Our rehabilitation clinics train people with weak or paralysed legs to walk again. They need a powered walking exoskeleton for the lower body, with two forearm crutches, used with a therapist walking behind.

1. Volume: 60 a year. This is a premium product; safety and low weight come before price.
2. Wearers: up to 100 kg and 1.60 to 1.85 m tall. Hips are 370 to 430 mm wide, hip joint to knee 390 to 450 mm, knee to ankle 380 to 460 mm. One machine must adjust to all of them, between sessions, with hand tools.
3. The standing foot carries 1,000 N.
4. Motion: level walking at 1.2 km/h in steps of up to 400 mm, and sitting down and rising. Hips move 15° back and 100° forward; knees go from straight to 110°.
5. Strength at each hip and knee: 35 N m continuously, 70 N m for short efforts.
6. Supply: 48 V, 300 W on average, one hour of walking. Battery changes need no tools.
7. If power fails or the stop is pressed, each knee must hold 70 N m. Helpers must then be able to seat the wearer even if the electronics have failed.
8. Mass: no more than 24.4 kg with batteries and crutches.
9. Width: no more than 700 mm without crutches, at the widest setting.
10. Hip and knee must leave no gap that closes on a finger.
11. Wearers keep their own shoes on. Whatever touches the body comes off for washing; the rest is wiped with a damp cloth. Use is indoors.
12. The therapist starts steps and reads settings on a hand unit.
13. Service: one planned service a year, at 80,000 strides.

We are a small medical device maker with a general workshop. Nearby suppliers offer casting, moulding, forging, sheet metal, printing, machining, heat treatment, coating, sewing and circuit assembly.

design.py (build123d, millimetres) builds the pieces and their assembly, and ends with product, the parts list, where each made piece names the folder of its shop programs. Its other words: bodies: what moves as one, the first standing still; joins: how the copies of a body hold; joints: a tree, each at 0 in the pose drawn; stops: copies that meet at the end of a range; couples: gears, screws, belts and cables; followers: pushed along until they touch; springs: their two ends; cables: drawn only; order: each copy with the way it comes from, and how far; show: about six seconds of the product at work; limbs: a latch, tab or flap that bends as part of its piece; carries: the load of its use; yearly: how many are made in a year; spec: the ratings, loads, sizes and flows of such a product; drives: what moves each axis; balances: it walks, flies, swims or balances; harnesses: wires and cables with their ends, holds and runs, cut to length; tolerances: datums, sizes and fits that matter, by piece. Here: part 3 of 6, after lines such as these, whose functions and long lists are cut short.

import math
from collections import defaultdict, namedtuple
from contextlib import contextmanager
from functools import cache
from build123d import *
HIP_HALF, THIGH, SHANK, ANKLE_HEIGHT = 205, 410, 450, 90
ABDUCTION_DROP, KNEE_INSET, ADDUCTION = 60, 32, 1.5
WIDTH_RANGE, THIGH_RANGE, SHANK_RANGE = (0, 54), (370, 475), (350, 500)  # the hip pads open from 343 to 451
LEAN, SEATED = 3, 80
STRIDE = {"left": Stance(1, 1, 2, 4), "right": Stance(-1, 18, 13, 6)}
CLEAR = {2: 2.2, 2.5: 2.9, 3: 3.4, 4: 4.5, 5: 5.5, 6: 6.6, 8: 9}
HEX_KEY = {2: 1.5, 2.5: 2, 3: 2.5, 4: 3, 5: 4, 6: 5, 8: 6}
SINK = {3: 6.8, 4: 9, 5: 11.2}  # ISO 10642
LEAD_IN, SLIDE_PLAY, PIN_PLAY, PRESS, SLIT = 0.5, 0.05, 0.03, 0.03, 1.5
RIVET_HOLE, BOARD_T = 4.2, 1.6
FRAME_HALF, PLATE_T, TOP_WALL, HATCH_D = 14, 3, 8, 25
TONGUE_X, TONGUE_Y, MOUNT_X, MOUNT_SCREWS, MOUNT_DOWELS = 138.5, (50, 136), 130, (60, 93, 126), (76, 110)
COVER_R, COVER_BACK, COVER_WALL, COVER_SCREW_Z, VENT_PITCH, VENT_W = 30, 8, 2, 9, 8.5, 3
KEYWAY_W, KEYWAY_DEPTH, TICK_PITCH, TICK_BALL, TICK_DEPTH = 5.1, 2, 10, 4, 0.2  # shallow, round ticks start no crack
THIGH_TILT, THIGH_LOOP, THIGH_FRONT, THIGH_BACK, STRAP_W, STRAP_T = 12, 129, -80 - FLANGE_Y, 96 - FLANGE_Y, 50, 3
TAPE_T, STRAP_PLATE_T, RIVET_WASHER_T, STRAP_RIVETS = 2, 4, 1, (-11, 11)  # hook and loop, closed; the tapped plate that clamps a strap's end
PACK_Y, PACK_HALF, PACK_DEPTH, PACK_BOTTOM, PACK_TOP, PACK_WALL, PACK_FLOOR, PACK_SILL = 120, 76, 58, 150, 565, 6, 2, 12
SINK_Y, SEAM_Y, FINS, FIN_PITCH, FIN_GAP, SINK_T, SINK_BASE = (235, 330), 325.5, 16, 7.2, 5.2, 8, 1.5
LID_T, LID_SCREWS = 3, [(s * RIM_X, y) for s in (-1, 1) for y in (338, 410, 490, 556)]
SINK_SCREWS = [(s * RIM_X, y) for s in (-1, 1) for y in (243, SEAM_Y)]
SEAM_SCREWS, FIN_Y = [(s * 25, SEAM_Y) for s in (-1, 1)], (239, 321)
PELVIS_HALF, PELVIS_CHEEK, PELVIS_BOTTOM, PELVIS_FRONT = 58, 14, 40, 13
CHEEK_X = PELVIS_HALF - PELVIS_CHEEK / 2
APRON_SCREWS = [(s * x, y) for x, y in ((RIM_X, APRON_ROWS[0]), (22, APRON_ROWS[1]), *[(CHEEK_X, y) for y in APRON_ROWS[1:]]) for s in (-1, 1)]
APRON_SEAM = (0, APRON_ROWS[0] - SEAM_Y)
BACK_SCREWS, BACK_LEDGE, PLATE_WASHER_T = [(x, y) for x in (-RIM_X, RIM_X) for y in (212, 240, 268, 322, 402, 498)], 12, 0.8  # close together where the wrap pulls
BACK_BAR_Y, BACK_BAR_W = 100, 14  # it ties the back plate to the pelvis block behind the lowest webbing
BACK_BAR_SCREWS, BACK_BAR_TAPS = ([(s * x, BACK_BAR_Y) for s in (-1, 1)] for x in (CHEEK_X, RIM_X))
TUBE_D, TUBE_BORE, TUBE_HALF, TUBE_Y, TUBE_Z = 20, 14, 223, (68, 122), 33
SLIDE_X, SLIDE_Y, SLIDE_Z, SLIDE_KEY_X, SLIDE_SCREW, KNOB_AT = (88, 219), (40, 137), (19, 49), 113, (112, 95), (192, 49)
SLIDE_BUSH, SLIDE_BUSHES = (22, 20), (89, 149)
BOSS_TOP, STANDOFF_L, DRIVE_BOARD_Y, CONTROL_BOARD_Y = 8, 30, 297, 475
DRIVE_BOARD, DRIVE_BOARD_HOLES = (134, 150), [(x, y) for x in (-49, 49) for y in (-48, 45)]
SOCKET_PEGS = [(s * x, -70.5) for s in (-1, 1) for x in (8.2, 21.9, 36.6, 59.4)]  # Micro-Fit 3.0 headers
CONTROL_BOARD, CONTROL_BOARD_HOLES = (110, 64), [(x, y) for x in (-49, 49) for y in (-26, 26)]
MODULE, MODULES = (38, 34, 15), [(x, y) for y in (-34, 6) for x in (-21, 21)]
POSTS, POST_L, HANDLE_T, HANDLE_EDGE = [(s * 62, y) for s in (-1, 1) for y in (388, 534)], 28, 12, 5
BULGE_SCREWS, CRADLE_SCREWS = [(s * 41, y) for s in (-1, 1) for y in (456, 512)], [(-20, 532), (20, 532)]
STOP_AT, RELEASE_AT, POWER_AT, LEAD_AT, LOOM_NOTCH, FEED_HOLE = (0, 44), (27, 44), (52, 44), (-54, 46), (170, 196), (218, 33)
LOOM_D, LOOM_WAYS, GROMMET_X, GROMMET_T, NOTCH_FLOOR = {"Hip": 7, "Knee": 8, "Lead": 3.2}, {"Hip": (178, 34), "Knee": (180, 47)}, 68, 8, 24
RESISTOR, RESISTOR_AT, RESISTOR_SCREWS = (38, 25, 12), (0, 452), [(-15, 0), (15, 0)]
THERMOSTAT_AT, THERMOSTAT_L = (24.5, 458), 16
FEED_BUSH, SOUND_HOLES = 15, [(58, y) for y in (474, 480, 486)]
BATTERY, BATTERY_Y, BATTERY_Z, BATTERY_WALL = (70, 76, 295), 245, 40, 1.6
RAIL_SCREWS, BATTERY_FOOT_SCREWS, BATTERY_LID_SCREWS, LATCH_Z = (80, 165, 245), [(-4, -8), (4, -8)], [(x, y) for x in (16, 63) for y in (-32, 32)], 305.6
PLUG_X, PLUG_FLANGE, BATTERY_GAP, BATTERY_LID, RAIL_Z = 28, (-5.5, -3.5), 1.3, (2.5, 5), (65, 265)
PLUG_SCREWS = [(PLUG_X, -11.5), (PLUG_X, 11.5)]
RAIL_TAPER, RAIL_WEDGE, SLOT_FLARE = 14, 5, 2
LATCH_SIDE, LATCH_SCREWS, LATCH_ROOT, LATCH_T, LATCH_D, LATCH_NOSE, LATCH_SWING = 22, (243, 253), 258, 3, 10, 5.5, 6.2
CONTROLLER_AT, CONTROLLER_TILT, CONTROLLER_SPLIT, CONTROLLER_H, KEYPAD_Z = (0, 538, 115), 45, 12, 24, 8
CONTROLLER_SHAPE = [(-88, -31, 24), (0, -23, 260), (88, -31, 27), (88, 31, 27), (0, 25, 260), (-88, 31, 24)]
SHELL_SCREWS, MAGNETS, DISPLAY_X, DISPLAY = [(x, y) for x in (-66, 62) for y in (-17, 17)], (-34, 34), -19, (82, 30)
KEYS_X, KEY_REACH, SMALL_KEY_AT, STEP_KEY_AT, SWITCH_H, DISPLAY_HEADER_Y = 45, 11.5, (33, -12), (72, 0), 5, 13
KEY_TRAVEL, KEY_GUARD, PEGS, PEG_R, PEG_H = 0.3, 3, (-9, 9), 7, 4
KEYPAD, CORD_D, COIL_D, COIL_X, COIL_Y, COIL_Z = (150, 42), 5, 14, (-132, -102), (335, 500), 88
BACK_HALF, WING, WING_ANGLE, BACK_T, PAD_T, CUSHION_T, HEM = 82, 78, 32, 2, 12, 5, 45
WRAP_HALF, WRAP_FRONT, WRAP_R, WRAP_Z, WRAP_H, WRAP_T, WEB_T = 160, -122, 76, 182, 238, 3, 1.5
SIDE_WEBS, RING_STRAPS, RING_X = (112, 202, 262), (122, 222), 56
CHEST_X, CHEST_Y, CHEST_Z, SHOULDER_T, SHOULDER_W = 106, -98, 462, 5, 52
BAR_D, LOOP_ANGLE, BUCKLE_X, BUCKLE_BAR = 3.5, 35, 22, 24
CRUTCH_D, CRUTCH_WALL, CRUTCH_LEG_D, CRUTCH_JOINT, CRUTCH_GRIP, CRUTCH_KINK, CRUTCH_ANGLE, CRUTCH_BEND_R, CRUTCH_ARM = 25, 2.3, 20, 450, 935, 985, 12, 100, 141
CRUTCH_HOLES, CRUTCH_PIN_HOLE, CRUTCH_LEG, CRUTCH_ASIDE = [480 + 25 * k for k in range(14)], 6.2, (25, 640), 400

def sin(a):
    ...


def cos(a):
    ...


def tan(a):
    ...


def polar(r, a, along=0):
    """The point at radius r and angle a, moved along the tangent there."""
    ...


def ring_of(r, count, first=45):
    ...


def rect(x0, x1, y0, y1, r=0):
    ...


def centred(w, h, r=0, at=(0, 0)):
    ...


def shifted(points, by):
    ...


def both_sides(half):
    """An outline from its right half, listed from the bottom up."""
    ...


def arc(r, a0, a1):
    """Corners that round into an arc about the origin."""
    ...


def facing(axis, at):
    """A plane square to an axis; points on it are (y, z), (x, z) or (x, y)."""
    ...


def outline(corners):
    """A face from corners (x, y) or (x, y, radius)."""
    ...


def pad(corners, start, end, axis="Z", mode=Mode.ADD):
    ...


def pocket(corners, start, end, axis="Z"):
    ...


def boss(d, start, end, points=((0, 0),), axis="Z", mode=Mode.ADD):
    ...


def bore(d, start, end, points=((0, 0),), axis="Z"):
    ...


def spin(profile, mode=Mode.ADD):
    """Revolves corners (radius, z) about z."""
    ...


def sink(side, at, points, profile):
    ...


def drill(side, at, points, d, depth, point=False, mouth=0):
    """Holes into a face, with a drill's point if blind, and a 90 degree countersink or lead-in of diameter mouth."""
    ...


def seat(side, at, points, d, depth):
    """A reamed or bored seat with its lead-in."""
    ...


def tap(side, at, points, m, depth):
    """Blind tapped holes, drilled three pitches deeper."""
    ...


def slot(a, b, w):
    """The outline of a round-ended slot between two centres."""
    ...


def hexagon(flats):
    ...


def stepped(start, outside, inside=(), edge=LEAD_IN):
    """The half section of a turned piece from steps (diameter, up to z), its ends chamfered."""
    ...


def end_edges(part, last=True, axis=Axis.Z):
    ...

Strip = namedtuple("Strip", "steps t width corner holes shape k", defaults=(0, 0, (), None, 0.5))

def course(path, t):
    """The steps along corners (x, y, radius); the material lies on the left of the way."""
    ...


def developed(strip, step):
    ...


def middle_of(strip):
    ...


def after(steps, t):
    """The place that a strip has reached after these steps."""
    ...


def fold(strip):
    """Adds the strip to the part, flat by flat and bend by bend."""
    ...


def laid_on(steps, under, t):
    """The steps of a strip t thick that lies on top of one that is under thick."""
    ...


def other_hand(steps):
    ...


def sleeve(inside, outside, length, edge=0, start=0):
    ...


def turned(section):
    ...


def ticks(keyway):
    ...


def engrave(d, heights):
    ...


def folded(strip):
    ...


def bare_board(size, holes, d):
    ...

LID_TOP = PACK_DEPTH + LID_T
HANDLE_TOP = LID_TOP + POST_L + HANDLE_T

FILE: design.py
def make_back_bar():
    half = [(CHEEK_X - 20, 8, 8), (CHEEK_X - 9, PELVIS_FRONT), (PELVIS_HALF + 2, PELVIS_FRONT), (PACK_HALF + 1.5, 8, 2), (PACK_HALF + 1.5, 0)]
    with BuildPart() as bar:
        pad(both_sides(half), BACK_BAR_Y - BACK_BAR_W / 2, BACK_BAR_Y + BACK_BAR_W / 2, "Y")
        drill("-Z", 0, BACK_BAR_SCREWS, CLEAR[5], PELVIS_FRONT, mouth=SINK[5])
        bore(3, 0, PELVIS_FRONT, BACK_BAR_TAPS)
    return bar.part


WIDTH_TUBE = stepped(-TUBE_HALF, [(TUBE_D - SLIDE_PLAY, TUBE_HALF)], [(TUBE_BORE, TUBE_HALF)])
WIDTH_KEYWAYS = [[s * (SLIDE_KEY_X + travel) for travel in WIDTH_RANGE] for s in (-1, 1)]
WIDTH_TICKS = [s * x for s in (-1, 1) for x in ticks([SLIDE_X[0] - 2 + travel for travel in WIDTH_RANGE])]  # read at the cover's edge


def make_width_tube():
    with BuildPart() as tube:
        spin(WIDTH_TUBE)
        for a, b in WIDTH_KEYWAYS:
            pocket(slot((0, a), (0, b), KEYWAY_W), -TUBE_D, KEYWAY_DEPTH - TUBE_D / 2, "X")
        engrave(TUBE_D, WIDTH_TICKS)
    return tube.part

def hip_slide(hand):
    face, z, jaw = HIP_HALF - FRAME_HALF, MOUNT_X - PACK_Y, 162
    with BuildPart() as slide:
        pad([(SLIDE_X[0], 54, 2), (jaw, 54, 8), *rect(jaw, SLIDE_X[1], *SLIDE_Y, 2)[:3], (SLIDE_X[0], SLIDE_Y[1], 2)], *SLIDE_Z)
        pad([(face - 24, TONGUE_Y[0], 4), (face, TONGUE_Y[0]), (face, TONGUE_Y[1]), (face - 24, TONGUE_Y[1], 4)], z - 8, SLIDE_Z[0])
        pocket(rect(122, face - 26, 82, 107, 8), *SLIDE_Z)
        pocket(rect(122, SLIDE_X[1] - 8, 82, 107, 8), SLIDE_Z[0] + 5, SLIDE_Z[1])
        pocket(rect(120, SLIDE_X[1] + 10, 80, SLIDE_Y[1] + 10, 8), SLIDE_Z[1] - 2, SLIDE_Z[1])
        pocket(rect(face + 2, SLIDE_X[1] + 10, 82, SLIDE_Y[1] + 10, 8), *SLIDE_Z)  # the upper tube needs no seat beyond its bushes
        for y, d in zip(TUBE_Y, (TUBE_D, SLIDE_BUSH[0])):
            seat("-X", SLIDE_X[0], [(y, TUBE_Z)], d, SLIDE_X[1] - SLIDE_X[0])
        pocket(rect(*SLIDE_X, SLIDE_Y[0], TUBE_Y[0]), TUBE_Z - SLIT / 2, TUBE_Z + SLIT / 2)
        bore(CLEAR[6], TUBE_Z, SLIDE_Z[1], [KNOB_AT])
        bore(6, SLIDE_Z[0], TUBE_Z, [KNOB_AT])
        bore(5, TUBE_Z, SLIDE_Z[1], [(SLIDE_KEY_X, TUBE_Y[1])])
        tap("+Z", SLIDE_Z[1], [SLIDE_SCREW], 4, 8)
        tap("+X", face, [(y, z) for y in MOUNT_SCREWS], 8, 16.5)
        drill("+X", face, [(y, z) for y in MOUNT_DOWELS], 6, 10)
        drill("+X", face, [(y, z) for y in MOUNT_DOWELS], 5.8, 11, point=True)
        if hand < 0:
            mirror(about=Plane.YZ, mode=Mode.REPLACE)
    return slide.part


def make_right_hip_slide():
    return hip_slide(1)


def make_left_hip_slide():
    return hip_slide(-1)


def make_slide_bush():
    return sleeve(TUBE_D + 0.1, SLIDE_BUSH[0] + PRESS, SLIDE_BUSH[1], 0.3)


def slide_cover(hand):
    back, low, high, end = SLIDE_Z[1] + 7, 24, 146, 226
    with BuildPart() as cover:
        for wall, mode in ((0, Mode.ADD), (COVER_WALL, Mode.SUBTRACT)):
            with BuildPart(mode=mode) as skin:
                pad([(low + wall, 1 - wall), (high - wall, 1 - wall), (high - wall, back - wall, 20 - wall), (low + wall, back - wall, 20 - wall)],
                    SLIDE_X[0] - 2 - wall, end - wall, "X")
                fillet(end_edges(skin, axis=Axis.X).sort_by(Axis.Z)[1:], 9 - wall)
        root = [(high - 20, back), (high - 20, back - 1), (high - 1, back - 1, 19), (high - 1, back - 20), (high, back - 20)]
        loft([facing("X", SLIDE_X[0] + x) * outline([*root, (high, back, r)]) for x, r in ((-2, 8), (14, 8), (26, 19))], ruled=True)  # the raised shoulder
        boss(40, SLIDE_Z[1], back + 1, [KNOB_AT])
        drill("+Z", back + 1, [KNOB_AT], 32, 20, mouth=37)
        boss(14, SLIDE_Z[1], back - 1, [SLIDE_SCREW])
        bore(CLEAR[4], SLIDE_Z[1], back, [SLIDE_SCREW])
        bore(9, SLIDE_Z[1] + 4, back, [SLIDE_SCREW])
        pocket(centred(11, 16, 3, (170, high - 8)), back - 14, back)
        if hand < 0:
            mirror(about=Plane.YZ, mode=Mode.REPLACE)
    return cover.part


def make_right_slide_cover():
    return slide_cover(1)


def make_left_slide_cover():
    return slide_cover(-1)


KNOB_STUD, KNOB_THREAD, KNOB_H, KNOB_SOCKET, KNOB_HOLE = 29, 21, 10, 5, 3.5
WIDTH_KNOB = stepped(-KNOB_STUD, [(6, 0), (14, 3), (29, KNOB_H)], edge=0.8)


def make_width_knob():
    with BuildPart() as knob:
        spin(WIDTH_KNOB)
        drill("+Z", KNOB_H, [(0, 0)], HEX_KEY[5], KNOB_SOCKET + 1, point=True)
        pocket(hexagon(HEX_KEY[5] + 0.1), KNOB_H - KNOB_SOCKET, KNOB_H)  # for the key of the leg clamps
        drill("+Z", KNOB_H, ring_of(9.5, 2, 0), KNOB_HOLE, 3, point=True)
    return knob.part


MODULE_SCREWS = shifted(MODULES, (0, DRIVE_BOARD_Y))


def make_heat_sink():
    half = FINS * FIN_PITCH / 2 + 1
    with BuildPart() as sink_plate:
        pad(rect(-PACK_HALF - 1, PACK_HALF + 1, *SINK_Y, 2), PACK_DEPTH, LID_TOP)
        pad(rect(-half, half, *FIN_Y, 3), LID_TOP, PACK_DEPTH + SINK_T)
        pad(rect(-44, 44, *FIN_Y, 4), PACK_DEPTH - 1.8, PACK_DEPTH)  # the land on the servo modules
        for k in range(FINS):
            x = (k - (FINS - 1) / 2) * FIN_PITCH
            pocket(slot((x, FIN_Y[0] + 5), (x, FIN_Y[1] - 5), FIN_GAP), PACK_DEPTH + SINK_BASE, PACK_DEPTH + SINK_T)
        for at in MODULE_SCREWS:
            pocket(centred(7, 12, at=at), PACK_DEPTH + SINK_BASE, PACK_DEPTH + SINK_T)
        bore(CLEAR[3], PACK_DEPTH - 2, LID_TOP, SINK_SCREWS + SEAM_SCREWS + MODULE_SCREWS)
    return sink_plate.part


def make_seam_strip():
    """It backs a seam of the heat sink, with the lid or the pelvis plate"""
    with BuildPart() as strip:
        pad(rect(-40, 40, SEAM_Y - 4, SEAM_Y + 11, 2), PACK_DEPTH - LID_T, PACK_DEPTH)
        bore(3, PACK_DEPTH - LID_T, PACK_DEPTH, SEAM_SCREWS)
    return strip.part


def make_case_lid():
    with BuildPart() as lid:
        pad(both_sides([(PACK_HALF + 1, SINK_Y[1] + 0.5, 2), (PACK_HALF + 1, PACK_TOP, 8)]), PACK_DEPTH, LID_TOP)
        pocket(rect(-34, 34, 432, 546, 14), PACK_DEPTH, LID_TOP)  # service opening over the control board
        for d, points in ((CLEAR[3], LID_SCREWS), (CLEAR[5], POSTS), (3, BULGE_SCREWS), (3.2, SOUND_HOLES)):
            bore(d, PACK_DEPTH, LID_TOP, points)
    return lid.part


def make_top_cover():
    """On the case's top, between lead socket and power switch; y runs forward."""
    with BuildPart() as cover:
        pad(both_sides([(40, -PACK_DEPTH, 3), (40, -32, 6), (19, -32, 4), (19, -6, 6)]), 0, 3)
        fillet(end_edges(cover), 1.5)
        pocket(slot((-11, -PACK_DEPTH - 5), (11, -PACK_DEPTH - 5), 14), 1.5, 3)  # the finger's scoop
        pocket(centred(30, 18, 3, (0, -19)), 2.6, 3)  # for the rating label
        bore(22.6, 0, 3, [(STOP_AT[0], -STOP_AT[1])])
        bore(18.6, 0, 3, [(RELEASE_AT[0], -RELEASE_AT[1])])  # the brake release lies sunk in it
    return cover.part


def make_electronics_cover():
    with BuildPart() as cover:
        for wall, mode in ((0, Mode.ADD), (COVER_WALL, Mode.SUBTRACT)):
            for half, low, high, r, z0, z1 in ((52, 424, 556, 26, 0, 10), (33, 436, 550, 12, 7, 21)):
                loft([Pos(0, 0, LID_TOP + z) * outline(rect(i - half, half - i, low + i, high - i, r - i)) for z, i in ((z0, wall), (z1 - wall, wall + 5))], ruled=True, mode=mode)
        boss(10, LID_TOP, LID_TOP + 9, BULGE_SCREWS)
        bore(CLEAR[3], LID_TOP, LID_TOP + 10, BULGE_SCREWS)
        bore(6.5, LID_TOP + 5, LID_TOP + 12, BULGE_SCREWS)
        boss(44, LID_TOP + 20, LID_TOP + 22, [(0, 504)])
        pad(slot((-21, 464), (21, 464), 10), LID_TOP + 20, LID_TOP + 22)
        pad(centred(11, 24, 2, (40, 492)), LID_TOP + 9, LID_TOP + 11)  # the service port's flap is part of the cover
    return cover.part


def make_handle_frame():
    with BuildPart() as handle:
        pad(both_sides([(44, 396, 30), (62, 370, 10), (80, 388, 12), (66, 465, 200), (78, 546, 14)]), HANDLE_TOP - HANDLE_T, HANDLE_TOP)
        pocket(both_sides([(56, 415, 12), (47, 465, 150), (55, 520, 12)]), HANDLE_TOP - HANDLE_T, HANDLE_TOP)
        fillet(end_edges(handle) + end_edges(handle, last=False), HANDLE_EDGE)
        bore(CLEAR[5], HANDLE_TOP - HANDLE_T, HANDLE_TOP, POSTS)
        bore(9.5, HANDLE_TOP - 5, HANDLE_TOP, POSTS)
        tap("+Z", HANDLE_TOP, CRADLE_SCREWS, 3, 6.5)
    return handle.part


HANDLE_POST = stepped(0, [(14, POST_L)])


def make_handle_post():
    with BuildPart() as post:
        spin(HANDLE_POST)
        bore(5, 0, POST_L)
    return post.part


ON_CRADLE = Pos(*CONTROLLER_AT) * Rot(-CONTROLLER_TILT, 0, 0)


def make_controller_cradle():
    def on_slope(y, z=0):
        return tuple((ON_CRADLE * Pos(0, y, z)).position)[1:]

    with BuildPart() as cradle:
        pad([(524, HANDLE_TOP), (on_slope(16)[0], HANDLE_TOP), on_slope(16), on_slope(-28), on_slope(-28, 7), on_slope(-31, 7), on_slope(-31, -4)], -42, 42, "X")
        bore(CLEAR[3], HANDLE_TOP, HANDLE_TOP + 3, CRADLE_SCREWS)
        bore(7, HANDLE_TOP + 3, HANDLE_TOP + 40, CRADLE_SCREWS)
        with Locations(ON_CRADLE):
            drill("+Z", 0, [(x, 0) for x in MAGNETS], 6.2, 2.5)
            with Locations(*[(x, 0) for x in PEGS]):
                Cone(PEG_R, 2, PEG_H, align=(Align.CENTER, Align.CENTER, Align.MIN))  # they centre the controller on its magnets
    return cradle.part


APRON_TOP, APRON_FOLD = SINK_Y[0] - 0.5, 14
APRON_RUN = APRON_TOP - APRON_FOLD
APRON_HALF = [(0, 79, 3), (22, 79, 20), (66, 67, 40), (APRON_RUN + 6, 67), (APRON_RUN + 42, 46, 10), (APRON_RUN + 42, 26, 10), (APRON_RUN + 39, 18, 10)]
PELVIS_PLATE = Strip([("run", APRON_RUN), ("bend", -30, 2), ("run", 41)], 2, k=0.38, holes=[(APRON_TOP - y, x, CLEAR[3]) for x, y in APRON_SCREWS + shifted(SEAM_SCREWS, APRON_SEAM)],
                     shape=[*[(p[0], -p[1], *p[2:]) for p in APRON_HALF], *APRON_HALF[::-1]])


def make_pelvis_plate():
    return folded(PELVIS_PLATE)


def make_standoff():
    with BuildPart() as standoff:
        pad(hexagon(5.5), 0, STANDOFF_L)
        boss(3, -6, 0)
        bore(3, STANDOFF_L - 9, STANDOFF_L)
    return standoff.part


def make_drive_board():
    with BuildPart() as board:
        add(bare_board(DRIVE_BOARD, DRIVE_BOARD_HOLES, 3.2))
        bore(3, 0, BOARD_T, SOCKET_PEGS)
    return board.part


def make_control_board():
    return bare_board(CONTROL_BOARD, CONTROL_BOARD_HOLES, 3.2)


def make_servo_module():
    w, h, t = MODULE
    with BuildPart() as module:
        pad(centred(w, h, 2), 3, t)
        for s in (-1, 1):
            pad(centred(w - 4, 3, at=(0, s * (h / 2 - 3))), 0, 3)
        boss(7, t, t + 1.6)  # the tapped post on which the heat sink seats
        bore(3, t - 5, t + 1.6)
    return module.part


def make_thermal_pad():
    with BuildPart() as sheet:
        pad(centred(MODULE[0] - 2, MODULE[1] - 2, 2), 0, 2)  # squeezed by a fifth
        bore(8, 0, 2)
    return sheet.part


BUTTON_BODY = [(0, -24), (7, -24), (7, -12), (8, -12), (8, 0)]


def make_power_switch():
    return turned([*BUTTON_BODY, (9, 0), (9, 1), (8, 2), (6.2, 2), (6.2, 1.4), (0, 1.4)])


def make_release_button():
    return make_power_switch()


def make_stop_button():
    return turned([*BUTTON_BODY, (11, 0), (11, 4, 1), (7, 4), (7, 7), (10, 7), (10, 12, 3), (0, 12)])


def make_lead_socket():
    with BuildPart() as panel_socket:
        spin(stepped(-8, [(12, 6)]))  # M12, IEC 61076-2-101
        pad(hexagon(15), 0, 3.5)
    return panel_socket.part


def make_loom_grommet():
    with BuildPart() as grommet:
        pad(rect(*LOOM_NOTCH, NOTCH_FLOOR, PACK_DEPTH, 1), -GROMMET_T / 2, GROMMET_T / 2)
        for kind, at in LOOM_WAYS.items():
            bore(LOOM_D[kind], -GROMMET_T, GROMMET_T, [at])
            pocket(rect(LOOM_NOTCH[0] - 1, at[0], at[1] - 0.5, at[1] + 0.5), -GROMMET_T, GROMMET_T)  # the finished loom is pressed in through this slit
    return grommet.part


def make_feed_grommet():
    return turned(stepped(-PACK_WALL, [(FEED_BUSH - SLIDE_PLAY, 0), (FEED_BUSH + 2, 1)], [(FEED_BUSH - 1.8, 1)], 0))


def make_braking_resistor():
    w, d, h = RESISTOR
    with BuildPart() as resistor:
        pad(centred(w, d, 3), 0, 2)
        pad(centred(w - 17, d, 1), 2, h)
        bore(RIVET_HOLE, 0, 2, RESISTOR_SCREWS)
    return resistor.part


def make_thermostat():
    with BuildPart() as thermostat:
        pad(rect(-5, 5, -THERMOSTAT_L, 3), 0, 1.3)  # TO-220
        pad(rect(-5, 5, -THERMOSTAT_L, -4), 1.3, 4.5)
        bore(3.6, 0, 1.3)
    return thermostat.part


def clip_eye(d):
    return d / 2 + 4.5, d / 2 + 1


def p_clip(d):
    with BuildPart() as clip:
        pad(rect(-4, clip_eye(d)[0], -4, 4), 0, 2)
        boss(d + 2.2, -4, 4, [(clip_eye(d)[0], clip_eye(d)[1] + 0.2)], "Y")
        bore(d, -4, 4, [clip_eye(d)], "Y")
        bore(CLEAR[3], 0, 2)
    return clip.part


def make_hip_loom_clip():
    return p_clip(LOOM_D["Hip"])


def make_knee_loom_clip():
    return p_clip(LOOM_D["Knee"])


def make_lead_clip():
    return p_clip(LOOM_D["Lead"])


# ================================================================ batteries: x outward from the frame's side, z up
def t_section(play):
    return [(0, -5 - play), (3 - play, -5 - play), (3 - play, -10 - play), (7 + play, -10 - play), (7 + play, 10 + play), (3 - play, 10 + play), (3 - play, 5 + play), (0, 5 + play)]


def make_battery_rail():
    with BuildPart() as rail:
        pad(t_section(0), *RAIL_Z)
        pad(both_sides([(10, RAIL_Z[0]), (10, RAIL_Z[1] - RAIL_TAPER), (7, RAIL_Z[1])]), 0, 7, "X", Mode.INTERSECT)
        pocket([(0, RAIL_Z[1] - RAIL_TAPER), (RAIL_WEDGE, RAIL_Z[1]), (0, RAIL_Z[1])], -10, 10, "Y")
        drill("+X", 7, [(0, z) for z in RAIL_SCREWS], CLEAR[4], 7, mouth=SINK[4])
    return rail.part


CELLS_X, CELLS_HALF, CELLS_Z = (13, 65), 27, (21, 292)
BATTERY_SEAM, BATTERY_NOTCH, SEAM_DEPTH = 8, (168, 192), 0.4


def make_battery_case():
    w, d, h = BATTERY
    with BuildPart() as case:
        for wall, mode in ((0, Mode.ADD), (BATTERY_WALL, Mode.SUBTRACT)):
            with BuildPart(mode=mode):
                pad(rect(BATTERY_GAP + wall, w - wall, wall - d / 2, d / 2 - wall, 6 - wall), wall, h)
                pad([(0, wall), (w - 24, wall, 30), (w + 1 - wall, 14 + wall), (w + 1, h), (0, h)], -d, d, "Y", Mode.INTERSECT)
        pad(rect(BATTERY_GAP, 9.5, -12.5, 12.5), 0, RAIL_Z[1] + 3)
        for z in (CELLS_Z[0] - 3, 150, 270):  # ribs round the cell block
            pad(rect(2, w - 1, 1 - d / 2, d / 2 - 1, 5), z, z + 2 + 4 * (z < 50))
        pad(rect(BATTERY_GAP, 9.5 + SLOT_FLARE, -12.5 - SLOT_FLARE, 12.5 + SLOT_FLARE), 0, RAIL_TAPER)
        pocket(t_section(0.3), 0, RAIL_Z[1])
        loft([Pos(0, 0, z) * outline(t_section(0.3 + flare)) for z, flare in ((0, SLOT_FLARE), (RAIL_TAPER, 0))], ruled=True, mode=Mode.SUBTRACT)
        pocket(rect(CELLS_X[0] - 0.2, CELLS_X[1] + 0.2, -CELLS_HALF - 0.2, CELLS_HALF + 0.2, 8), CELLS_Z[0], h)
        pocket(rect(CELLS_X[0] + 4, CELLS_X[1] - 4, 4 - CELLS_HALF, CELLS_HALF - 4, 6), CELLS_Z[0] - 3, h)
        boss(8.4, h - 27, h, BATTERY_LID_SCREWS)
        bore(2.3, h - 10, h, BATTERY_LID_SCREWS)
        pocket(centred(12, 20, 2, (PLUG_X, 0)), 0, BATTERY_WALL)
        for s in (-1, 1):  # the seam along the inner edge, and the notch of its catch
            face = sorted((s * d / 2, s * (d / 2 - SEAM_DEPTH)))
            pocket(rect(BATTERY_SEAM, BATTERY_SEAM + 1, 0, h), *face, "Y")
            pocket(rect(BATTERY_SEAM, BATTERY_SEAM + 6, *BATTERY_NOTCH), *face, "Y")
    return case.part


def make_battery_lid():
    w, d, h = BATTERY
    with BuildPart() as lid:
        pad(rect(BATTERY_GAP, w, -d / 2, d / 2, 6), h, h + BATTERY_LID[1])
        fillet(end_edges(lid), 1.5)
        pad(rect(CELLS_X[0] + 8, CELLS_X[1] - 8, -20, 20, 4), CELLS_Z[1] + 2, h)
        bore(3.2, h, h + BATTERY_LID[0], BATTERY_LID_SCREWS)
        bore(6.2, h + BATTERY_LID[0], h + BATTERY_LID[1], BATTERY_LID_SCREWS)
    return lid.part


def make_cell_pad():
    with BuildPart() as cushion:
        pad(centred(34, 38, 3), 0, 3)
    return cushion.part


def make_cell_block():
    with BuildPart() as cells:
        pad(rect(*CELLS_X, -CELLS_HALF, CELLS_HALF, 9), *CELLS_Z)
        pad(centred(10, 18, 2, (PLUG_X, 0)), 10, CELLS_Z[0])  # its socket
    return cells.part


def make_battery_foot():
    with BuildPart() as foot:
        pad([(0, -0.6), (0, -38), (14, -38, 4), (42, -14, 6), (42, -0.6)], -17, 17, "Y")  # clear of the battery, which hangs on its rail
        pocket([(3, 0), (3, -15), (0, -15), (0, -36), (13, -36, 3), (40, -13, 5), (40, 0)], -15, 15, "Y")
        boss(8, PLUG_FLANGE[0] - 9, PLUG_FLANGE[0], PLUG_SCREWS)
        bore(2.3, PLUG_FLANGE[0] - 9, PLUG_FLANGE[0], PLUG_SCREWS)
        bore(CLEAR[3], 0, 3, BATTERY_FOOT_SCREWS, "X")
        bore(6.2, 34, 45, BATTERY_FOOT_SCREWS, "X")
    return foot.part


def make_battery_plug():
    with BuildPart() as plug:
        pad(centred(8, 14, 1.5, (PLUG_X, 0)), -8, 10)
        pad(centred(12, 29, 3, (PLUG_X, 0)), *PLUG_FLANGE)
        bore(3.2, *PLUG_FLANGE, PLUG_SCREWS)
    return plug.part


def make_battery_latch():
    """A spring arm inside the frame. Its nose stands through the wall over the battery, whose lower edge ramps it aside on the way in."""
    back = -PACK_WALL - LATCH_T
    with BuildPart() as latch:
        pad(rect(-6, 6, LATCH_SCREWS[0] - 6, LATCH_Z - 1.5, 1), back, -PACK_WALL, "X")
        boss(LATCH_D, back, LATCH_NOSE, [(0, LATCH_Z)], "X")
        pocket([(LATCH_NOSE, LATCH_Z - 3), (LATCH_NOSE, LATCH_Z + 6), (-6, LATCH_Z + 6), (0.5, LATCH_Z + 3.9)], -LATCH_D, LATCH_D, "Y")
        bore(CLEAR[3], back, -PACK_WALL, [(0, z) for z in LATCH_SCREWS], "X")
    return latch.part


# ================================================================ hand controller
ARROW_KEYS = [Pos(KEYS_X, 0) * Rot(0, 0, a) * Pos(KEY_REACH, 0) for a in (0, 180, 90, 270)]
KEY_SPOTS = [*[tuple(place.position)[:2] for place in ARROW_KEYS], (KEYS_X, 0), SMALL_KEY_AT, STEP_KEY_AT]
KEY_H = CONTROLLER_H + 2 - KEYPAD_Z - BOARD_T - SWITCH_H


def arrow_shape(play=0):
    return [(-4 - play, -5 - play, 1), (1 + play / 2, -5 - play, 2), (5.5 + 1.4 * play, 0, 2), (1 + play / 2, 5 + play, 2), (-4 - play, 5 + play, 1)]


def dee_shape(play=0):
    return [(-4 - play, -5 - play, 1), (5 + play, -5 - play, 4.9 + play), (5 + play, 5 + play, 4.9 + play), (-4 - play, 5 + play, 1)]


def enter_shape(play=0):
    return [(*corner, 1.5) for corner in ring_of((4.8 + play) / cos(30), 6, 30)]


def controller_shell(low, high, top):
    for wall, mode in ((0, Mode.ADD), (COVER_WALL, Mode.SUBTRACT)):
        with BuildPart() as skin:
            shape = [(x - math.copysign(wall, x) * bool(x), y - math.copysign(wall, y), r - wall) for x, y, r in CONTROLLER_SHAPE]
            pad(shape, low + wall * (not top), high - wall * top)
            fillet(end_edges(skin, last=top), 5 - wall)
        add(skin.part, mode=mode)
    crown = CONTROLLER_SPLIT + (5.5 if top else -5.5)  # half of the lead's strain relief
    pad([(-5.5, CONTROLLER_SPLIT), (5.5, CONTROLLER_SPLIT), (5.5, crown, 5), (-5.5, crown, 5)], -100, -86.5, "X")
    bore(CORD_D - 0.3, -100, -84, [(0, CONTROLLER_SPLIT)], "X")


def make_controller_back():
    with BuildPart() as shell:
        controller_shell(0, CONTROLLER_SPLIT, top=False)
        boss(9, 1, KEYPAD_Z, SHELL_SCREWS)
        bore(3.2, 0, KEYPAD_Z, SHELL_SCREWS)
        bore(6.2, 0, KEYPAD_Z - 2, SHELL_SCREWS)
        boss(10, 1, 4, [(x, 0) for x in MAGNETS])
        bore(6.2, 0, 2.5, [(x, 0) for x in MAGNETS])
        boss(2 * PEG_R + 2, 1, PEG_H + 1.8, [(x, 0) for x in PEGS])
        sink("-Z", 0, [(x, 0) for x in PEGS], [(0, 0), (PEG_R + 0.3, 0), (2, -PEG_H - 0.3), (0, -PEG_H - 0.3)])
    return shell.part


def make_controller_front():
    under = CONTROLLER_H - COVER_WALL
    with BuildPart() as shell:
        controller_shell(CONTROLLER_SPLIT, CONTROLLER_H, top=True)
        boss(7, KEYPAD_Z + BOARD_T, under + 1, SHELL_SCREWS)
        bore(2.3, KEYPAD_Z, under - 1, SHELL_SCREWS)
        pocket(centred(DISPLAY[0] - 4, DISPLAY[1] - 5, 2, (DISPLAY_X, 0)), under, CONTROLLER_H)
        pocket(centred(DISPLAY[0] + 1, DISPLAY[1], 4, (DISPLAY_X, 0)), CONTROLLER_H - 0.8, CONTROLLER_H)
        holes = zip([*ARROW_KEYS, Pos(KEYS_X, 0)], (dee_shape, dee_shape, arrow_shape, arrow_shape, enter_shape))
        extrude([Pos(0, 0, under) * place * outline(shape(0.4)) for place, shape in holes], COVER_WALL, dir=(0, 0, 1), mode=Mode.SUBTRACT)
        for mode, ovals in ((Mode.ADD, ((10.5, 19), (9.5, 17))), (Mode.SUBTRACT, ((6, 8), (8, 15)))):  # the dished guard stands 1 above the step key
            loft([Pos(*STEP_KEY_AT, CONTROLLER_H + z) * Face(Wire.make_ellipse(*oval)) for z, oval in zip((0, KEY_GUARD), ovals)], mode=mode)
        bore(10.8, under, CONTROLLER_H, [STEP_KEY_AT])
        bore(8.8, under, CONTROLLER_H, [SMALL_KEY_AT])
    return shell.part


CORD_ENDS = [(ON_CRADLE * Pos(-83, 0, CONTROLLER_SPLIT)).position, Vector(LEAD_AT[0], PACK_TOP + 6, LEAD_AT[1])]


def make_coiled_lead():
    (start, end), (down, up), (low, high), top = CORD_ENDS, COIL_X, COIL_Y, PACK_TOP + 46
    turn, rib = turned(stepped(-2, [(COIL_D, 2)], edge=1.3)), turned(stepped(-1.2, [(9, 1.2)], edge=0.6))
    with BuildPart() as lead:
        with BuildLine() as way:
            FilletPolyline(start, (down + 10, start.Y, start.Z), (down, high + 8, COIL_Z), (down, low, COIL_Z), (up, low, COIL_Z), (up, top - 60, COIL_Z),
                           (up + 28, top, COIL_Z), (end.X, top, end.Z), end, radius=14.5)
        with BuildSketch(Plane(start, z_dir=(-1, 0, 0))):
            Circle(CORD_D / 2)
        sweep()
        path = way.wire()
        stations = [Plane(path @ (at / path.length), z_dir=path % (at / path.length)) for at in range(0, int(path.length), 7)]
        add([at * turn for at in stations if at.origin.Y < high])
        add([Plane(path @ (at / path.length), z_dir=path % (at / path.length)) * rib for at in range(20, 44, 4)])  # the strain relief
        add(Plane(end, z_dir=(0, 1, 0)) * turned([(0, 0), (7.5, 0), (7.5, 11), (4.5, 22), (0, 22)]))
    return lead.part


def make_keypad_board():
    with BuildPart() as board:
        pad(centred(*KEYPAD, 6, (4, 0)), 0, BOARD_T)
        bore(3.2, 0, BOARD_T, SHELL_SCREWS)
    return board.part


def make_display():
    with BuildPart() as display:
        pad(centred(*DISPLAY, 1), 6, CONTROLLER_H - COVER_WALL - KEYPAD_Z - BOARD_T - 0.2)
        pad(centred(10.2, 2.5, at=(0, DISPLAY_HEADER_Y)), 0, 6)
    return display.part


def make_key_switch():
    with BuildPart() as switch:
        pad(centred(6, 6), 0, 3.5)
        spin(stepped(2.2 - KEY_TRAVEL, [(4.5, 2.8), (3.6, 3.5)], edge=0), Mode.SUBTRACT)
    return switch.part


def make_key_plunger():
    return turned(stepped(2.2, [(4.4, 2.8), (3.5, SWITCH_H + 2)], edge=0))


def key_cap(shape):
    with BuildPart() as key:
        pad(shape, 0, KEY_H)
        fillet(end_edges(key), 0.8)
        bore(3.6, 0, 2)
    return key.part


def make_side_key():
    return key_cap(dee_shape())


def make_scroll_key():
    return key_cap(arrow_shape())


def make_enter_key():
    return key_cap(enter_shape())


def make_step_key():
    return key_cap(arc(5, 0, 360))


def make_small_key():
    return key_cap(arc(4, 0, 360))


# ================================================================ harness: nylon over foam is cut as one padded fabric
def back_path(inset, wing):
    """Across the back, from the left wing's tip to the right one's."""
    x, y = BACK_HALF - inset * tan(WING_ANGLE / 2), PACK_Y - inset
    tip = (x + wing * cos(WING_ANGLE), y - wing * sin(WING_ANGLE))
    r = 44 - inset if inset else 7 * BACK_T
    return [tip, (x, y, r), (-x, y, r), (-tip[0], tip[1])]


def back_panel(path, t, tip, root, middle, k=0.5):
    """A panel with two wings. tip, root: the wing's lower and upper edge; middle: corners (x, z, radius) below and above."""
    strip = Strip(course(path, t), t, k=k)
    half, n = middle_of(strip), len(strip.steps) // 2
    inner = strip.steps[n][1] / 2 - 1
    outer = inner + developed(strip, strip.steps[n - 1]) + 2
    edge = outer + strip.steps[n - 2][1] - 2
    ends = [(half, tip[0], 14), (half, tip[1], 25)] if n == 2 else [(edge, tip[0]), (half, tip[0], 5), (half, tip[1], 5), (edge, tip[1])]
    shape = both_sides([*middle[0], (inner, root[0]), (outer, root[0]), *ends, (outer, root[1]), (inner, root[1]), *middle[1]])
    return strip._replace(shape=[(half + p[0], -p[1], *p[2:]) for p in shape])


def on_wing(along, inset, *radius):
    return BACK_HALF + along * cos(WING_ANGLE) - inset * sin(WING_ANGLE), PACK_Y - along * sin(WING_ANGLE) - inset * cos(WING_ANGLE), *radius


PAD_FACE = BACK_T + PAD_T
HEM_PATH = [on_wing(WING - HEM, -TAPE_T), on_wing(WING + 3, -TAPE_T, 3), on_wing(WING + 3, PAD_FACE, 3)]
PLATE_PATH, PAD_PATH, LUMBAR_PATH = back_path(0, WING), back_path(BACK_T, WING - 1), back_path(PAD_FACE + WEB_T, WING - 16)
COVER_PATH = both_sides([*HEM_PATH, back_path(PAD_FACE, WING)[1]])
BACK_PLATE = back_panel(PLATE_PATH, BACK_T, (80, 420), (62, 500), ([(PACK_HALF, -20, 10), (66, 40, 10)], [(PACK_HALF, 556, 10)]))
BACK_WINDOWS = [(0, 58, (88, 42)), (0, 158, (80, 80)), (0, 254, (80, 88)), (0, 364, (112, 104)), (0, 484, (112, 108)), *[(x, 356, (48, 90)) for x in (-118, 118)]]
BACK_PLATE = BACK_PLATE._replace(holes=[(middle_of(BACK_PLATE) + x, -z, size) for x, z, size in BACK_WINDOWS])
BACK_MIDDLE = after([*BACK_PLATE.steps[:2], ("run", BACK_PLATE.steps[2][1] / 2)], BACK_T)
BACK_PAD, PAD_COVER = (back_panel(path, t, (72, 430), (56, 508), ([], [(56, 560, 20)])) for path, t in ((PAD_PATH, PAD_T), (COVER_PATH, WEB_T)))
LUMBAR_PAD = back_panel(LUMBAR_PATH, CUSHION_T, (170, 280), (160, 290), ([], []))


def make_back_plate():
    with BuildPart() as plate:
        fold(BACK_PLATE)
        with Locations(*[BACK_MIDDLE * Pos(x, -z, BACK_T) for x, z in BACK_SCREWS + BACK_BAR_TAPS]):
            Hole(CLEAR[3] / 2, BACK_T)
    return plate.part


def make_back_pad():
    return folded(BACK_PAD)


def make_pad_cover():
    return folded(PAD_COVER)


def make_lumbar_pad():
    return folded(LUMBAR_PAD)


def make_sacral_pad():
    with BuildPart() as cushion:
        pad(centred(130, 84, 12), 0, CUSHION_T)
    return cushion.part


def make_flank_pad():
    with BuildPart() as cushion:
        pad(centred(76, 52, 10), 0, CUSHION_T)
    return cushion.part


def make_lower_flap():
    with BuildPart() as flap:
        pad(centred(300, 84, 36), 0, 5)
    return flap.part


WRAP_PATH = [(-WRAP_HALF, 20), (-WRAP_HALF, WRAP_FRONT, WRAP_R), (WRAP_HALF, WRAP_FRONT, WRAP_R), (WRAP_HALF, 20)]
WRAP = Strip(course(WRAP_PATH, WRAP_T), WRAP_T, WRAP_H, 24)
FRONT_HALF = WRAP_HALF - WRAP_R + WRAP_R * tan(15)  # the front panel's edges are bound
BINDING_TAPE_PATH = both_sides([*shifted([polar(28, 30)], (FRONT_HALF, WRAP_FRONT)), (FRONT_HALF, WRAP_FRONT, WRAP_R)])
WRAP_BINDING = Strip(course(BINDING_TAPE_PATH, 1), 1, 10, 1)
SIDE_WEB_X = WRAP_HALF + TAPE_T
WING_CORNER = PACK_Y + (WEB_T + TAPE_T) / cos(WING_ANGLE) - (SIDE_WEB_X - BACK_HALF) * tan(WING_ANGLE)
SIDE_WEB_PATH = [(SIDE_WEB_X - 58 * cos(WING_ANGLE), WING_CORNER + 58 * sin(WING_ANGLE)), (SIDE_WEB_X, WING_CORNER, 14), (SIDE_WEB_X, -42)]
SIDE_WEB = Strip(course(SIDE_WEB_PATH, WEB_T), WEB_T, 50, 2)
RING_STRAP_PATH = [(WRAP_HALF, WRAP_FRONT + WRAP_R + 3), (WRAP_HALF, WRAP_FRONT, WRAP_R), (RING_X + 14, WRAP_FRONT)]
RING_STRAP = Strip(course(RING_STRAP_PATH, WEB_T), WEB_T, 38, 1)


def make_abdominal_wrap():
    return folded(WRAP)


def make_wrap_binding():
    return folded(WRAP_BINDING)


def make_side_webbing():
    return folded(SIDE_WEB)


def make_ring_strap():
    return folded(RING_STRAP)


def hook_and_loop(length, width):
    with BuildPart() as tape:
        pad(centred(length, width), 0, TAPE_T)
    return tape.part


def make_wing_tape():
    return hook_and_loop(200, 38)


def make_side_tape():
    return hook_and_loop(56, 50)


def make_cinch_tape():
    return hook_and_loop(28, 25)


def make_pad_tape():
    return hook_and_loop(25, 40)

def looped(length, width, gap=0.4, tail=12):
    """Webbing whose far end is turned back round a bar; the tail lies a gap above it."""
    r = BAR_D / 2 + 0.05
    back = (r * (1 + cos(LOOP_ANGLE)) - (r + WEB_T) * (1 - cos(LOOP_ANGLE)) - gap) / sin(LOOP_ANGLE)
    return Strip([("run", length), ("bend", 180 + LOOP_ANGLE, r), ("run", back), ("bend", -LOOP_ANGLE, r), ("run", tail)], WEB_T, width, 1)


def bar_in(strip):
    return Pos(strip.steps[0][1], 0, WEB_T + strip.steps[1][2])


RING_REACH, LADDER_PITCH = 28, 8
THROUGH_LOCK = looped(0, 0, tail=22).steps[:0:-1]  # from the loose tail round a ladder lock's second bar
CINCH_STRAP, RING_TAB, ADJUSTER_LOOP = looped(2 * RING_X - 4, 25, TAPE_T, 2 * RING_X - 10), looped(22, 12), looped(22, 25)
LEFT_CHEST_STRAP, RIGHT_CHEST_STRAP = (looped(CHEST_X + 6 - BUCKLE_BAR - s * BUCKLE_X, 20) for s in (1, -1))


def make_cinch_strap():
    return folded(CINCH_STRAP)


def make_ring_tab():
    return folded(RING_TAB)


def make_adjuster_loop():
    return folded(ADJUSTER_LOOP)


def make_d_ring():
    with BuildPart() as ring:
        with BuildSketch(Plane.XZ):
            Circle(BAR_D / 2)
        sweep(path=outline([(0, -18, 4), (RING_REACH, -18, 17.9), (RING_REACH, 18, 17.9), (0, 18, 4)]).outer_wire())
    return ring.part


# The left shoulder strap, from the frame's top over the shoulder and down the chest.
SHOULDER_RISE, SHOULDER_YAW = 35, 27
OVER_SHOULDER = [("run", 34), ("bend", SHOULDER_RISE, 14), ("run", 58), ("bend", -SHOULDER_RISE, 50), ("run", 10), ("veer", -SHOULDER_YAW, 60), ("run", 18), ("bend", -90, 78)]
SHOULDER_DROP = PACK_TOP + after(OVER_SHOULDER, SHOULDER_T).position.Z - CHEST_Z
DOWN_CHEST = [("veer", 28, 130), ("run", 10), ("bend", -60, 45), ("run", 30)]
SHOULDER_STEPS = [*OVER_SHOULDER, ("run", SHOULDER_DROP + 14), *DOWN_CHEST]
ON_CHEST = Plane((CHEST_X, CHEST_Y, CHEST_Z + SHOULDER_DROP), x_dir=(0, 0, -1), z_dir=(0, -1, 0)).location
SHOULDER_START = ON_CHEST * after(OVER_SHOULDER, SHOULDER_T).inverse()
ANCHOR_AT = (SHOULDER_START * Pos(13, 0, 0)).position
ANCHORS = [(s * ANCHOR_AT.X, ANCHOR_AT.Y - PACK_Y) for s in (-1, 1)]
LEFT_SHOULDER_STRAP = Strip(SHOULDER_STEPS, SHOULDER_T, SHOULDER_W, 14, [(13, 0, CLEAR[5])])
RIGHT_SHOULDER_STRAP = LEFT_SHOULDER_STRAP._replace(steps=other_hand(SHOULDER_STEPS))
PIPING_FROM, PIPING_T = 6, 3  # the cord on which the chest strap slides
LEFT_STRAP_CORD = Strip(laid_on([*SHOULDER_STEPS[PIPING_FROM:-1], ("run", 2.5)], SHOULDER_T, PIPING_T), PIPING_T, 7, 1)
RIGHT_STRAP_CORD = LEFT_STRAP_CORD._replace(steps=other_hand(LEFT_STRAP_CORD.steps))
LIFTER_STRAP = Strip([*THROUGH_LOCK, ("run", 17), *laid_on(OVER_SHOULDER[3:5], SHOULDER_T, WEB_T)], WEB_T, 25, 2)
UNDER_ARM = [*THROUGH_LOCK, ("run", 10), ("veer", 12, 40), ("run", 44), ("bend", -124, 44), ("run", 4), ("veer", -40, 40), ("run", 3), ("bend", 27, 6), ("run", 38)]
LEFT_ARM_WEBBING = Strip(UNDER_ARM, WEB_T, 25, 2)
RIGHT_ARM_WEBBING = LEFT_ARM_WEBBING._replace(steps=other_hand(UNDER_ARM))


def make_left_shoulder_strap():
    return folded(LEFT_SHOULDER_STRAP)


def make_right_shoulder_strap():
    return folded(RIGHT_SHOULDER_STRAP)


def make_left_strap_cord():
    return folded(LEFT_STRAP_CORD)


def make_right_strap_cord():
    return folded(RIGHT_STRAP_CORD)


def make_left_arm_webbing():
    return folded(LEFT_ARM_WEBBING)


def make_right_arm_webbing():
    return folded(RIGHT_ARM_WEBBING)


def make_lifter_strap():
    return folded(LIFTER_STRAP)


def make_strap_buckle():
    """The socket half of a side-release buckle, on each shoulder."""
    with BuildPart() as buckle:
        pad(centred(22, 24, 2), 0, 7)
        for s in (-1, 1):
            pocket(centred(10, 8, 3, (3, s * 12)), 0, 7)
        pocket(rect(-4, 12, -10, 10), 1.5, 5.5)
    return buckle.part


def make_left_chest_strap():
    return folded(LEFT_CHEST_STRAP)


def make_right_chest_strap():
    return folded(RIGHT_CHEST_STRAP)


def make_chest_strap_tail():
    with BuildPart() as tail:
        pad(centred(150, 20, 2), 0, WEB_T)
    return tail.part


def make_chest_buckle():
    with BuildPart() as buckle:
        pad(centred(2 * BUCKLE_BAR + 6, 27, 2), -3, 5)
        for s in (-1, 1):
            pocket(centred(12, 21, at=(s * BUCKLE_BAR, 0)), -3, 5)
            pocket(centred(14, 8, 3, (2, s * 14)), -3, 5)
            boss(BAR_D, -11, 11, [(s * BUCKLE_BAR, 0)], "Y")
    return buckle.part


def make_strap_adjuster():
    with BuildPart() as adjuster:
        pad(rect(-3, 24, -16, 16, 2), -2.5, 2.5)
        pocket(rect(-4, LADDER_PITCH + 8, -13, 13), -3, 3)
        pocket(rect(0, 25, -13, 13), -3, 0.1)  # the lip pinches the tail on the loaded part
        boss(BAR_D, -14, 14, [(0, 0), (LADDER_PITCH, 0)], "Y")
    return adjuster.part


# ================================================================ crutches: z up the shaft from the tip, the grip toward -y
FOREARM = Pos(0, CRUTCH_BEND_R, CRUTCH_KINK) * Rot(-CRUTCH_ANGLE, 0, 0) * Pos(0, -CRUTCH_BEND_R, CRUTCH_ARM)
CRUTCH_LEG_WALL, CRUTCH_CLIP_T, GRIP_D, GRIP_WALL, GRIP_TUBE, GRIP_LUG_HALF = 1.5, 0.6, 22, 2, (15, 150), 16.5
CRUTCH_COLLAR = stepped(-8, [(29, 14)], [(CRUTCH_LEG_D + 0.2, 0), (CRUTCH_D + 0.1, 14)])


def make_crutch_shaft():
    kink, top = Vector(0, 0, CRUTCH_KINK), FOREARM.position
    with BuildPart() as shaft:
        with BuildLine():
            Line((0, 0, CRUTCH_JOINT), kink)
            bend = TangentArc(kink, (FOREARM * Pos(0, 0, -CRUTCH_ARM)).position, tangent=(0, 0, 1))
            Line(bend @ 1, top)
        with BuildSketch(Plane.XY.offset(CRUTCH_JOINT)):
            Circle(CRUTCH_D / 2)
            Circle(CRUTCH_D / 2 - CRUTCH_WALL, mode=Mode.SUBTRACT)
        sweep()
        bore(CRUTCH_PIN_HOLE, -CRUTCH_D, CRUTCH_D, [(0, z) for z in CRUTCH_HOLES], "Y")
        bore(RIVET_HOLE, -CRUTCH_D, CRUTCH_D, [(0, CRUTCH_GRIP)], "X")
    return shaft.part


def make_crutch_leg():
    with BuildPart() as leg:
        boss(CRUTCH_LEG_D, *CRUTCH_LEG)
        bore(CRUTCH_LEG_D - 2 * CRUTCH_LEG_WALL, *CRUTCH_LEG)
        bore(CRUTCH_PIN_HOLE, -CRUTCH_D, CRUTCH_D, [(0, CRUTCH_HOLES[4])], "Y")
    return leg.part


def make_crutch_clip():
    with BuildPart() as band:
        boss(CRUTCH_D + 2 * CRUTCH_CLIP_T, -6, 6, axis="Y")
        bore(CRUTCH_D, -6, 6, axis="Y")
        pocket(rect(-20, 20, -20, -5), -6, 6, "Y")
        bore(6, 0, CRUTCH_D)
    return band.part


def make_crutch_pin():
    return turned(stepped(-13, [(6, CRUTCH_D / 2 + CRUTCH_CLIP_T), (10, CRUTCH_D / 2 + 3)]))


def make_crutch_collar():
    return turned(CRUTCH_COLLAR)


def make_crutch_tip():
    return turned([(0, 0), (26, 0, 3), (26, 12), (23, 15), (24, 32, 6), (17, 62, 10), (15, 80, 3), (CRUTCH_LEG_D / 2 - 0.3, 80), (CRUTCH_LEG_D / 2 - 0.3, CRUTCH_LEG[0]), (0, CRUTCH_LEG[0])])


def make_grip_lug():
    with BuildPart() as lug:
        pad(both_sides([(GRIP_LUG_HALF, -38, 2), (GRIP_LUG_HALF, GRIP_LUG_HALF, 12)]), -16, 16)
        seat("+Z", 16, [(0, 0)], CRUTCH_D + 0.1, 32)
        seat("-Y", -38, [(0, 0)], GRIP_D + 0.1, 38 - GRIP_TUBE[0])
        bore(RIVET_HOLE, -GRIP_LUG_HALF, GRIP_LUG_HALF, axis="X")
    return lug.part


def make_grip_tube():
    return sleeve(GRIP_D - 2 * GRIP_WALL, GRIP_D, GRIP_TUBE[1] - GRIP_TUBE[0], start=GRIP_TUBE[0])


def make_crutch_grip():
    return turned([(GRIP_D / 2, 39), (18, 39), (15, 50, 10), (18, 95, 150), (15, 136), (GRIP_D / 2, 136)])


def make_grip_end():
    with BuildPart() as end:
        spin(stepped(137, [(36, 162)], [(GRIP_D + 0.2, GRIP_TUBE[1]), (0, 158), (26, 162)], 1))
        boss(20, 140, 164, [(0, 18)])
        bore(GRIP_D + 0.2, 137, GRIP_TUBE[1])
    return end.part


ARM_CUFF_R, ARM_CUFF_Y, ARM_CUFF_HALF, CUFF_PIVOT, CUFF_CHEEK, CUFF_TILT = 52, -64, 20, -5, 14, 30


def make_cuff_socket():
    with BuildPart() as cup:
        spin([(0, -56), (15, -56), (17, -36), (17, -ARM_CUFF_HALF, 1), (0, -ARM_CUFF_HALF)])
        pad(both_sides([(10, -ARM_CUFF_HALF), (10, CUFF_PIVOT + 10, 10)]), -5, 5, "X")
        bore(RIVET_HOLE, -5, 5, [(0, CUFF_PIVOT)], "X")
        bore(CRUTCH_D + 0.2, -56, -ARM_CUFF_HALF - 3)
    return cup.part


def make_forearm_cuff():
    r = ARM_CUFF_HALF + CUFF_PIVOT
    with BuildPart() as cuff:
        pad(shifted([(-r, -r), (*polar(r, -90, r * tan(CUFF_TILT / 2)), r), polar(r, CUFF_TILT - 90, 12), (18, 18), (-r, 18)], (0, CUFF_PIVOT)), -CUFF_CHEEK, CUFF_CHEEK, "X")  # its two flats are the stops
        with Locations((0, 0, CUFF_PIVOT)):
            Sphere(17.8, rotation=(0, 90, 0), mode=Mode.INTERSECT)
        pocket(rect(-5.2, 5.2, -11.5, 20), -30, 30)
        boss(2 * ARM_CUFF_R, -ARM_CUFF_HALF, ARM_CUFF_HALF, [(0, ARM_CUFF_Y)])
        bore(2 * ARM_CUFF_R - 7, -ARM_CUFF_HALF, ARM_CUFF_HALF, [(0, ARM_CUFF_Y)])
        pocket(centred(44, 30, at=(0, ARM_CUFF_Y - ARM_CUFF_R)), -ARM_CUFF_HALF, ARM_CUFF_HALF)
        bore(RIVET_HOLE, -CUFF_CHEEK, CUFF_CHEEK, [(0, CUFF_PIVOT)], "X")
    return cuff.part


def make_forearm_tape():
    return folded(Strip([("bend", -50, ARM_CUFF_R)], TAPE_T, 38))


FOREARM_STRAP = Strip([("run", 14), ("bend", -200, ARM_CUFF_R + TAPE_T), ("run", 30)], STRAP_T, 38, 10)


def make_forearm_strap():
    return folded(FOREARM_STRAP)


# ================================================================ where each copy stands, and the order of assembly
places, bodies, pieces = defaultdict(list), {"torso": []}, {}
joins, joints, limbs, couples, stops, springs, ropes, drives, followers = [], [], [], [], [], [], [], [], []
benches = [[]]
FLIP = Rot(180, 0, 0)
UP, DOWN = (0, 0, 1), (0, 0, -1)
STANDARD = {"Cap screw": "ISO4762 M", "Button screw": "ISO7380 M", "Countersunk screw": "ISO10642 M", "Set screw": "ISO4026 M",
            "Tapping screw": "TAPPING ", "Dowel": "ISO2338 ", "Rivet": "RIVET "}


def point(place, x=0, y=0, z=0):
    return [round(v, 3) for v in (place * Pos(x, y, z)).position]


def way(place, x=0, y=0, z=0):
    return [round(v, 5) for v in (place * Pos(x, y, z)).position - place.position]


def copy(name, body, place):
    places[name].append(place)
    bodies.setdefault(body, []).append(f"{name}-{len(places[name])}")
    return bodies[body][-1]


def step(copies, place, come=UP, travel=60):
    benches[-1].append({"put": copies, "from": way(place, *come), "travel": travel})


def put(name, body, place, come=UP, travel=60, **joined):
    """One copy, which comes from a side of its own; joined: glue=copy, press=copy and so on."""
    new = copy(name, body, place)
    step([new], place, come, travel)
    joins.extend([new, other, how] for how, others in joined.items() for other in ([others] if isinstance(others, str) else others))
    return new


def fasten(kind, d, length, body, where, travel=0, lock="thread lock", **joined):
    """A set of like screws, dowels or rivets, each along its own axis. Every machine screw is locked: by a nylon patch where it is a setting, holds a leg strap or bears on ABS."""
    machine_screw = STANDARD[kind].endswith("M")
    size = f"{'M' * machine_screw}{d:g}x{length:g}"
    name = f"{kind} {size}" + f", {lock}" * machine_screw
    pieces[name] = {"bought": STANDARD[kind].rstrip("M") + size}
    new = [copy(name, body, place) for place in where]
    step(new, where[0], UP, travel or length + 4)
    joins.extend([one, other, how] for one in new for how, other in joined.items())
    return new


def threaded(name, body, place, how="threaded", **joined):
    """A cord or band that is led into its place."""
    new = put(name, body, place, **joined)
    benches[-1][-1] = {"put": [new], "in_place": how}
    return new


def bearing(name, turning, fixed, place, come=UP, travel=30):
    rings = [copy(f"{name} inner", turning, place), copy(f"{name} outer", fixed, place)]
    step(rings, place, come, travel)
    return rings


@contextmanager
def group(name, place, come=UP, travel=80):
    """What is put inside is built on the bench, then fitted as one."""
    benches.append([])
    yield
    steps = benches.pop()
    benches[0].append({"group": name, "steps": steps})
    step([f"@{name}"], place, come, travel)


def joint(name, kind, on, moves, place, axis, span=None, now=0, **more):
    joints.append({"name": name, "type": kind, "on": on, "moves": moves, "at": point(place), "axis": way(place, *axis),
                   **({"range": [round(v - now, 2) for v in span]} if span else {}), **more})
    return name


def stopped_by(*pair):
    stops.extend({"joint": joints[-1]["name"], "at": end, "between": list(pair)} for end in joints[-1]["range"])


def axes(x_dir, z_dir, origin=(0, 0, 0)):
    return Plane(origin, x_dir=x_dir, z_dir=z_dir).location


Leg = namedtuple("Leg", "hip link thigh knee shank ankle foot")


def leg_frames(torso, stance):
    hip = torso * Pos(stance.sign * HIP_HALF, 0, 0)
    link = hip * Rot(-stance.hip, 0, 0)
    thigh = link * Pos(0, 0, -ABDUCTION_DROP) * Rot(0, stance.sign * ADDUCTION, 0)
    knee = thigh * Pos(-stance.sign * KNEE_INSET, 0, ABDUCTION_DROP - THIGH)
    shank = knee * Rot(stance.knee, 0, 0)
    ankle = shank * Pos(0, 0, -SHANK)
    return Leg(hip, link, thigh, knee, shank, ankle, ankle * Rot(-stance.ankle, 0, 0) * Rot(0, -stance.sign * ADDUCTION, 0) * Pos(0, 0, -ANKLE_HEIGHT))


TORSO = Pos(0, 0, 0.1 - leg_frames(Rot(LEAN, 0, 0), STRIDE["left"]).foot.position.Z) * Rot(LEAN, 0, 0)
PACK = TORSO * axes((-1, 0, 0), (0, 1, 0), (0, PACK_Y, 0))
LEGS = {side: leg_frames(TORSO, stance) for side, stance in STRIDE.items()}
BEHIND, AHEAD = axes((0, 1, 0), (1, 0, 0)), axes((0, -1, 0), (-1, 0, 0))
fitted = {}  # the copies that later steps and the wiring refer to


def along_screw(drive, place, y):
    return place * axes((1, 0, 0), (0, 1, 0), (drive.screw, y, 0))
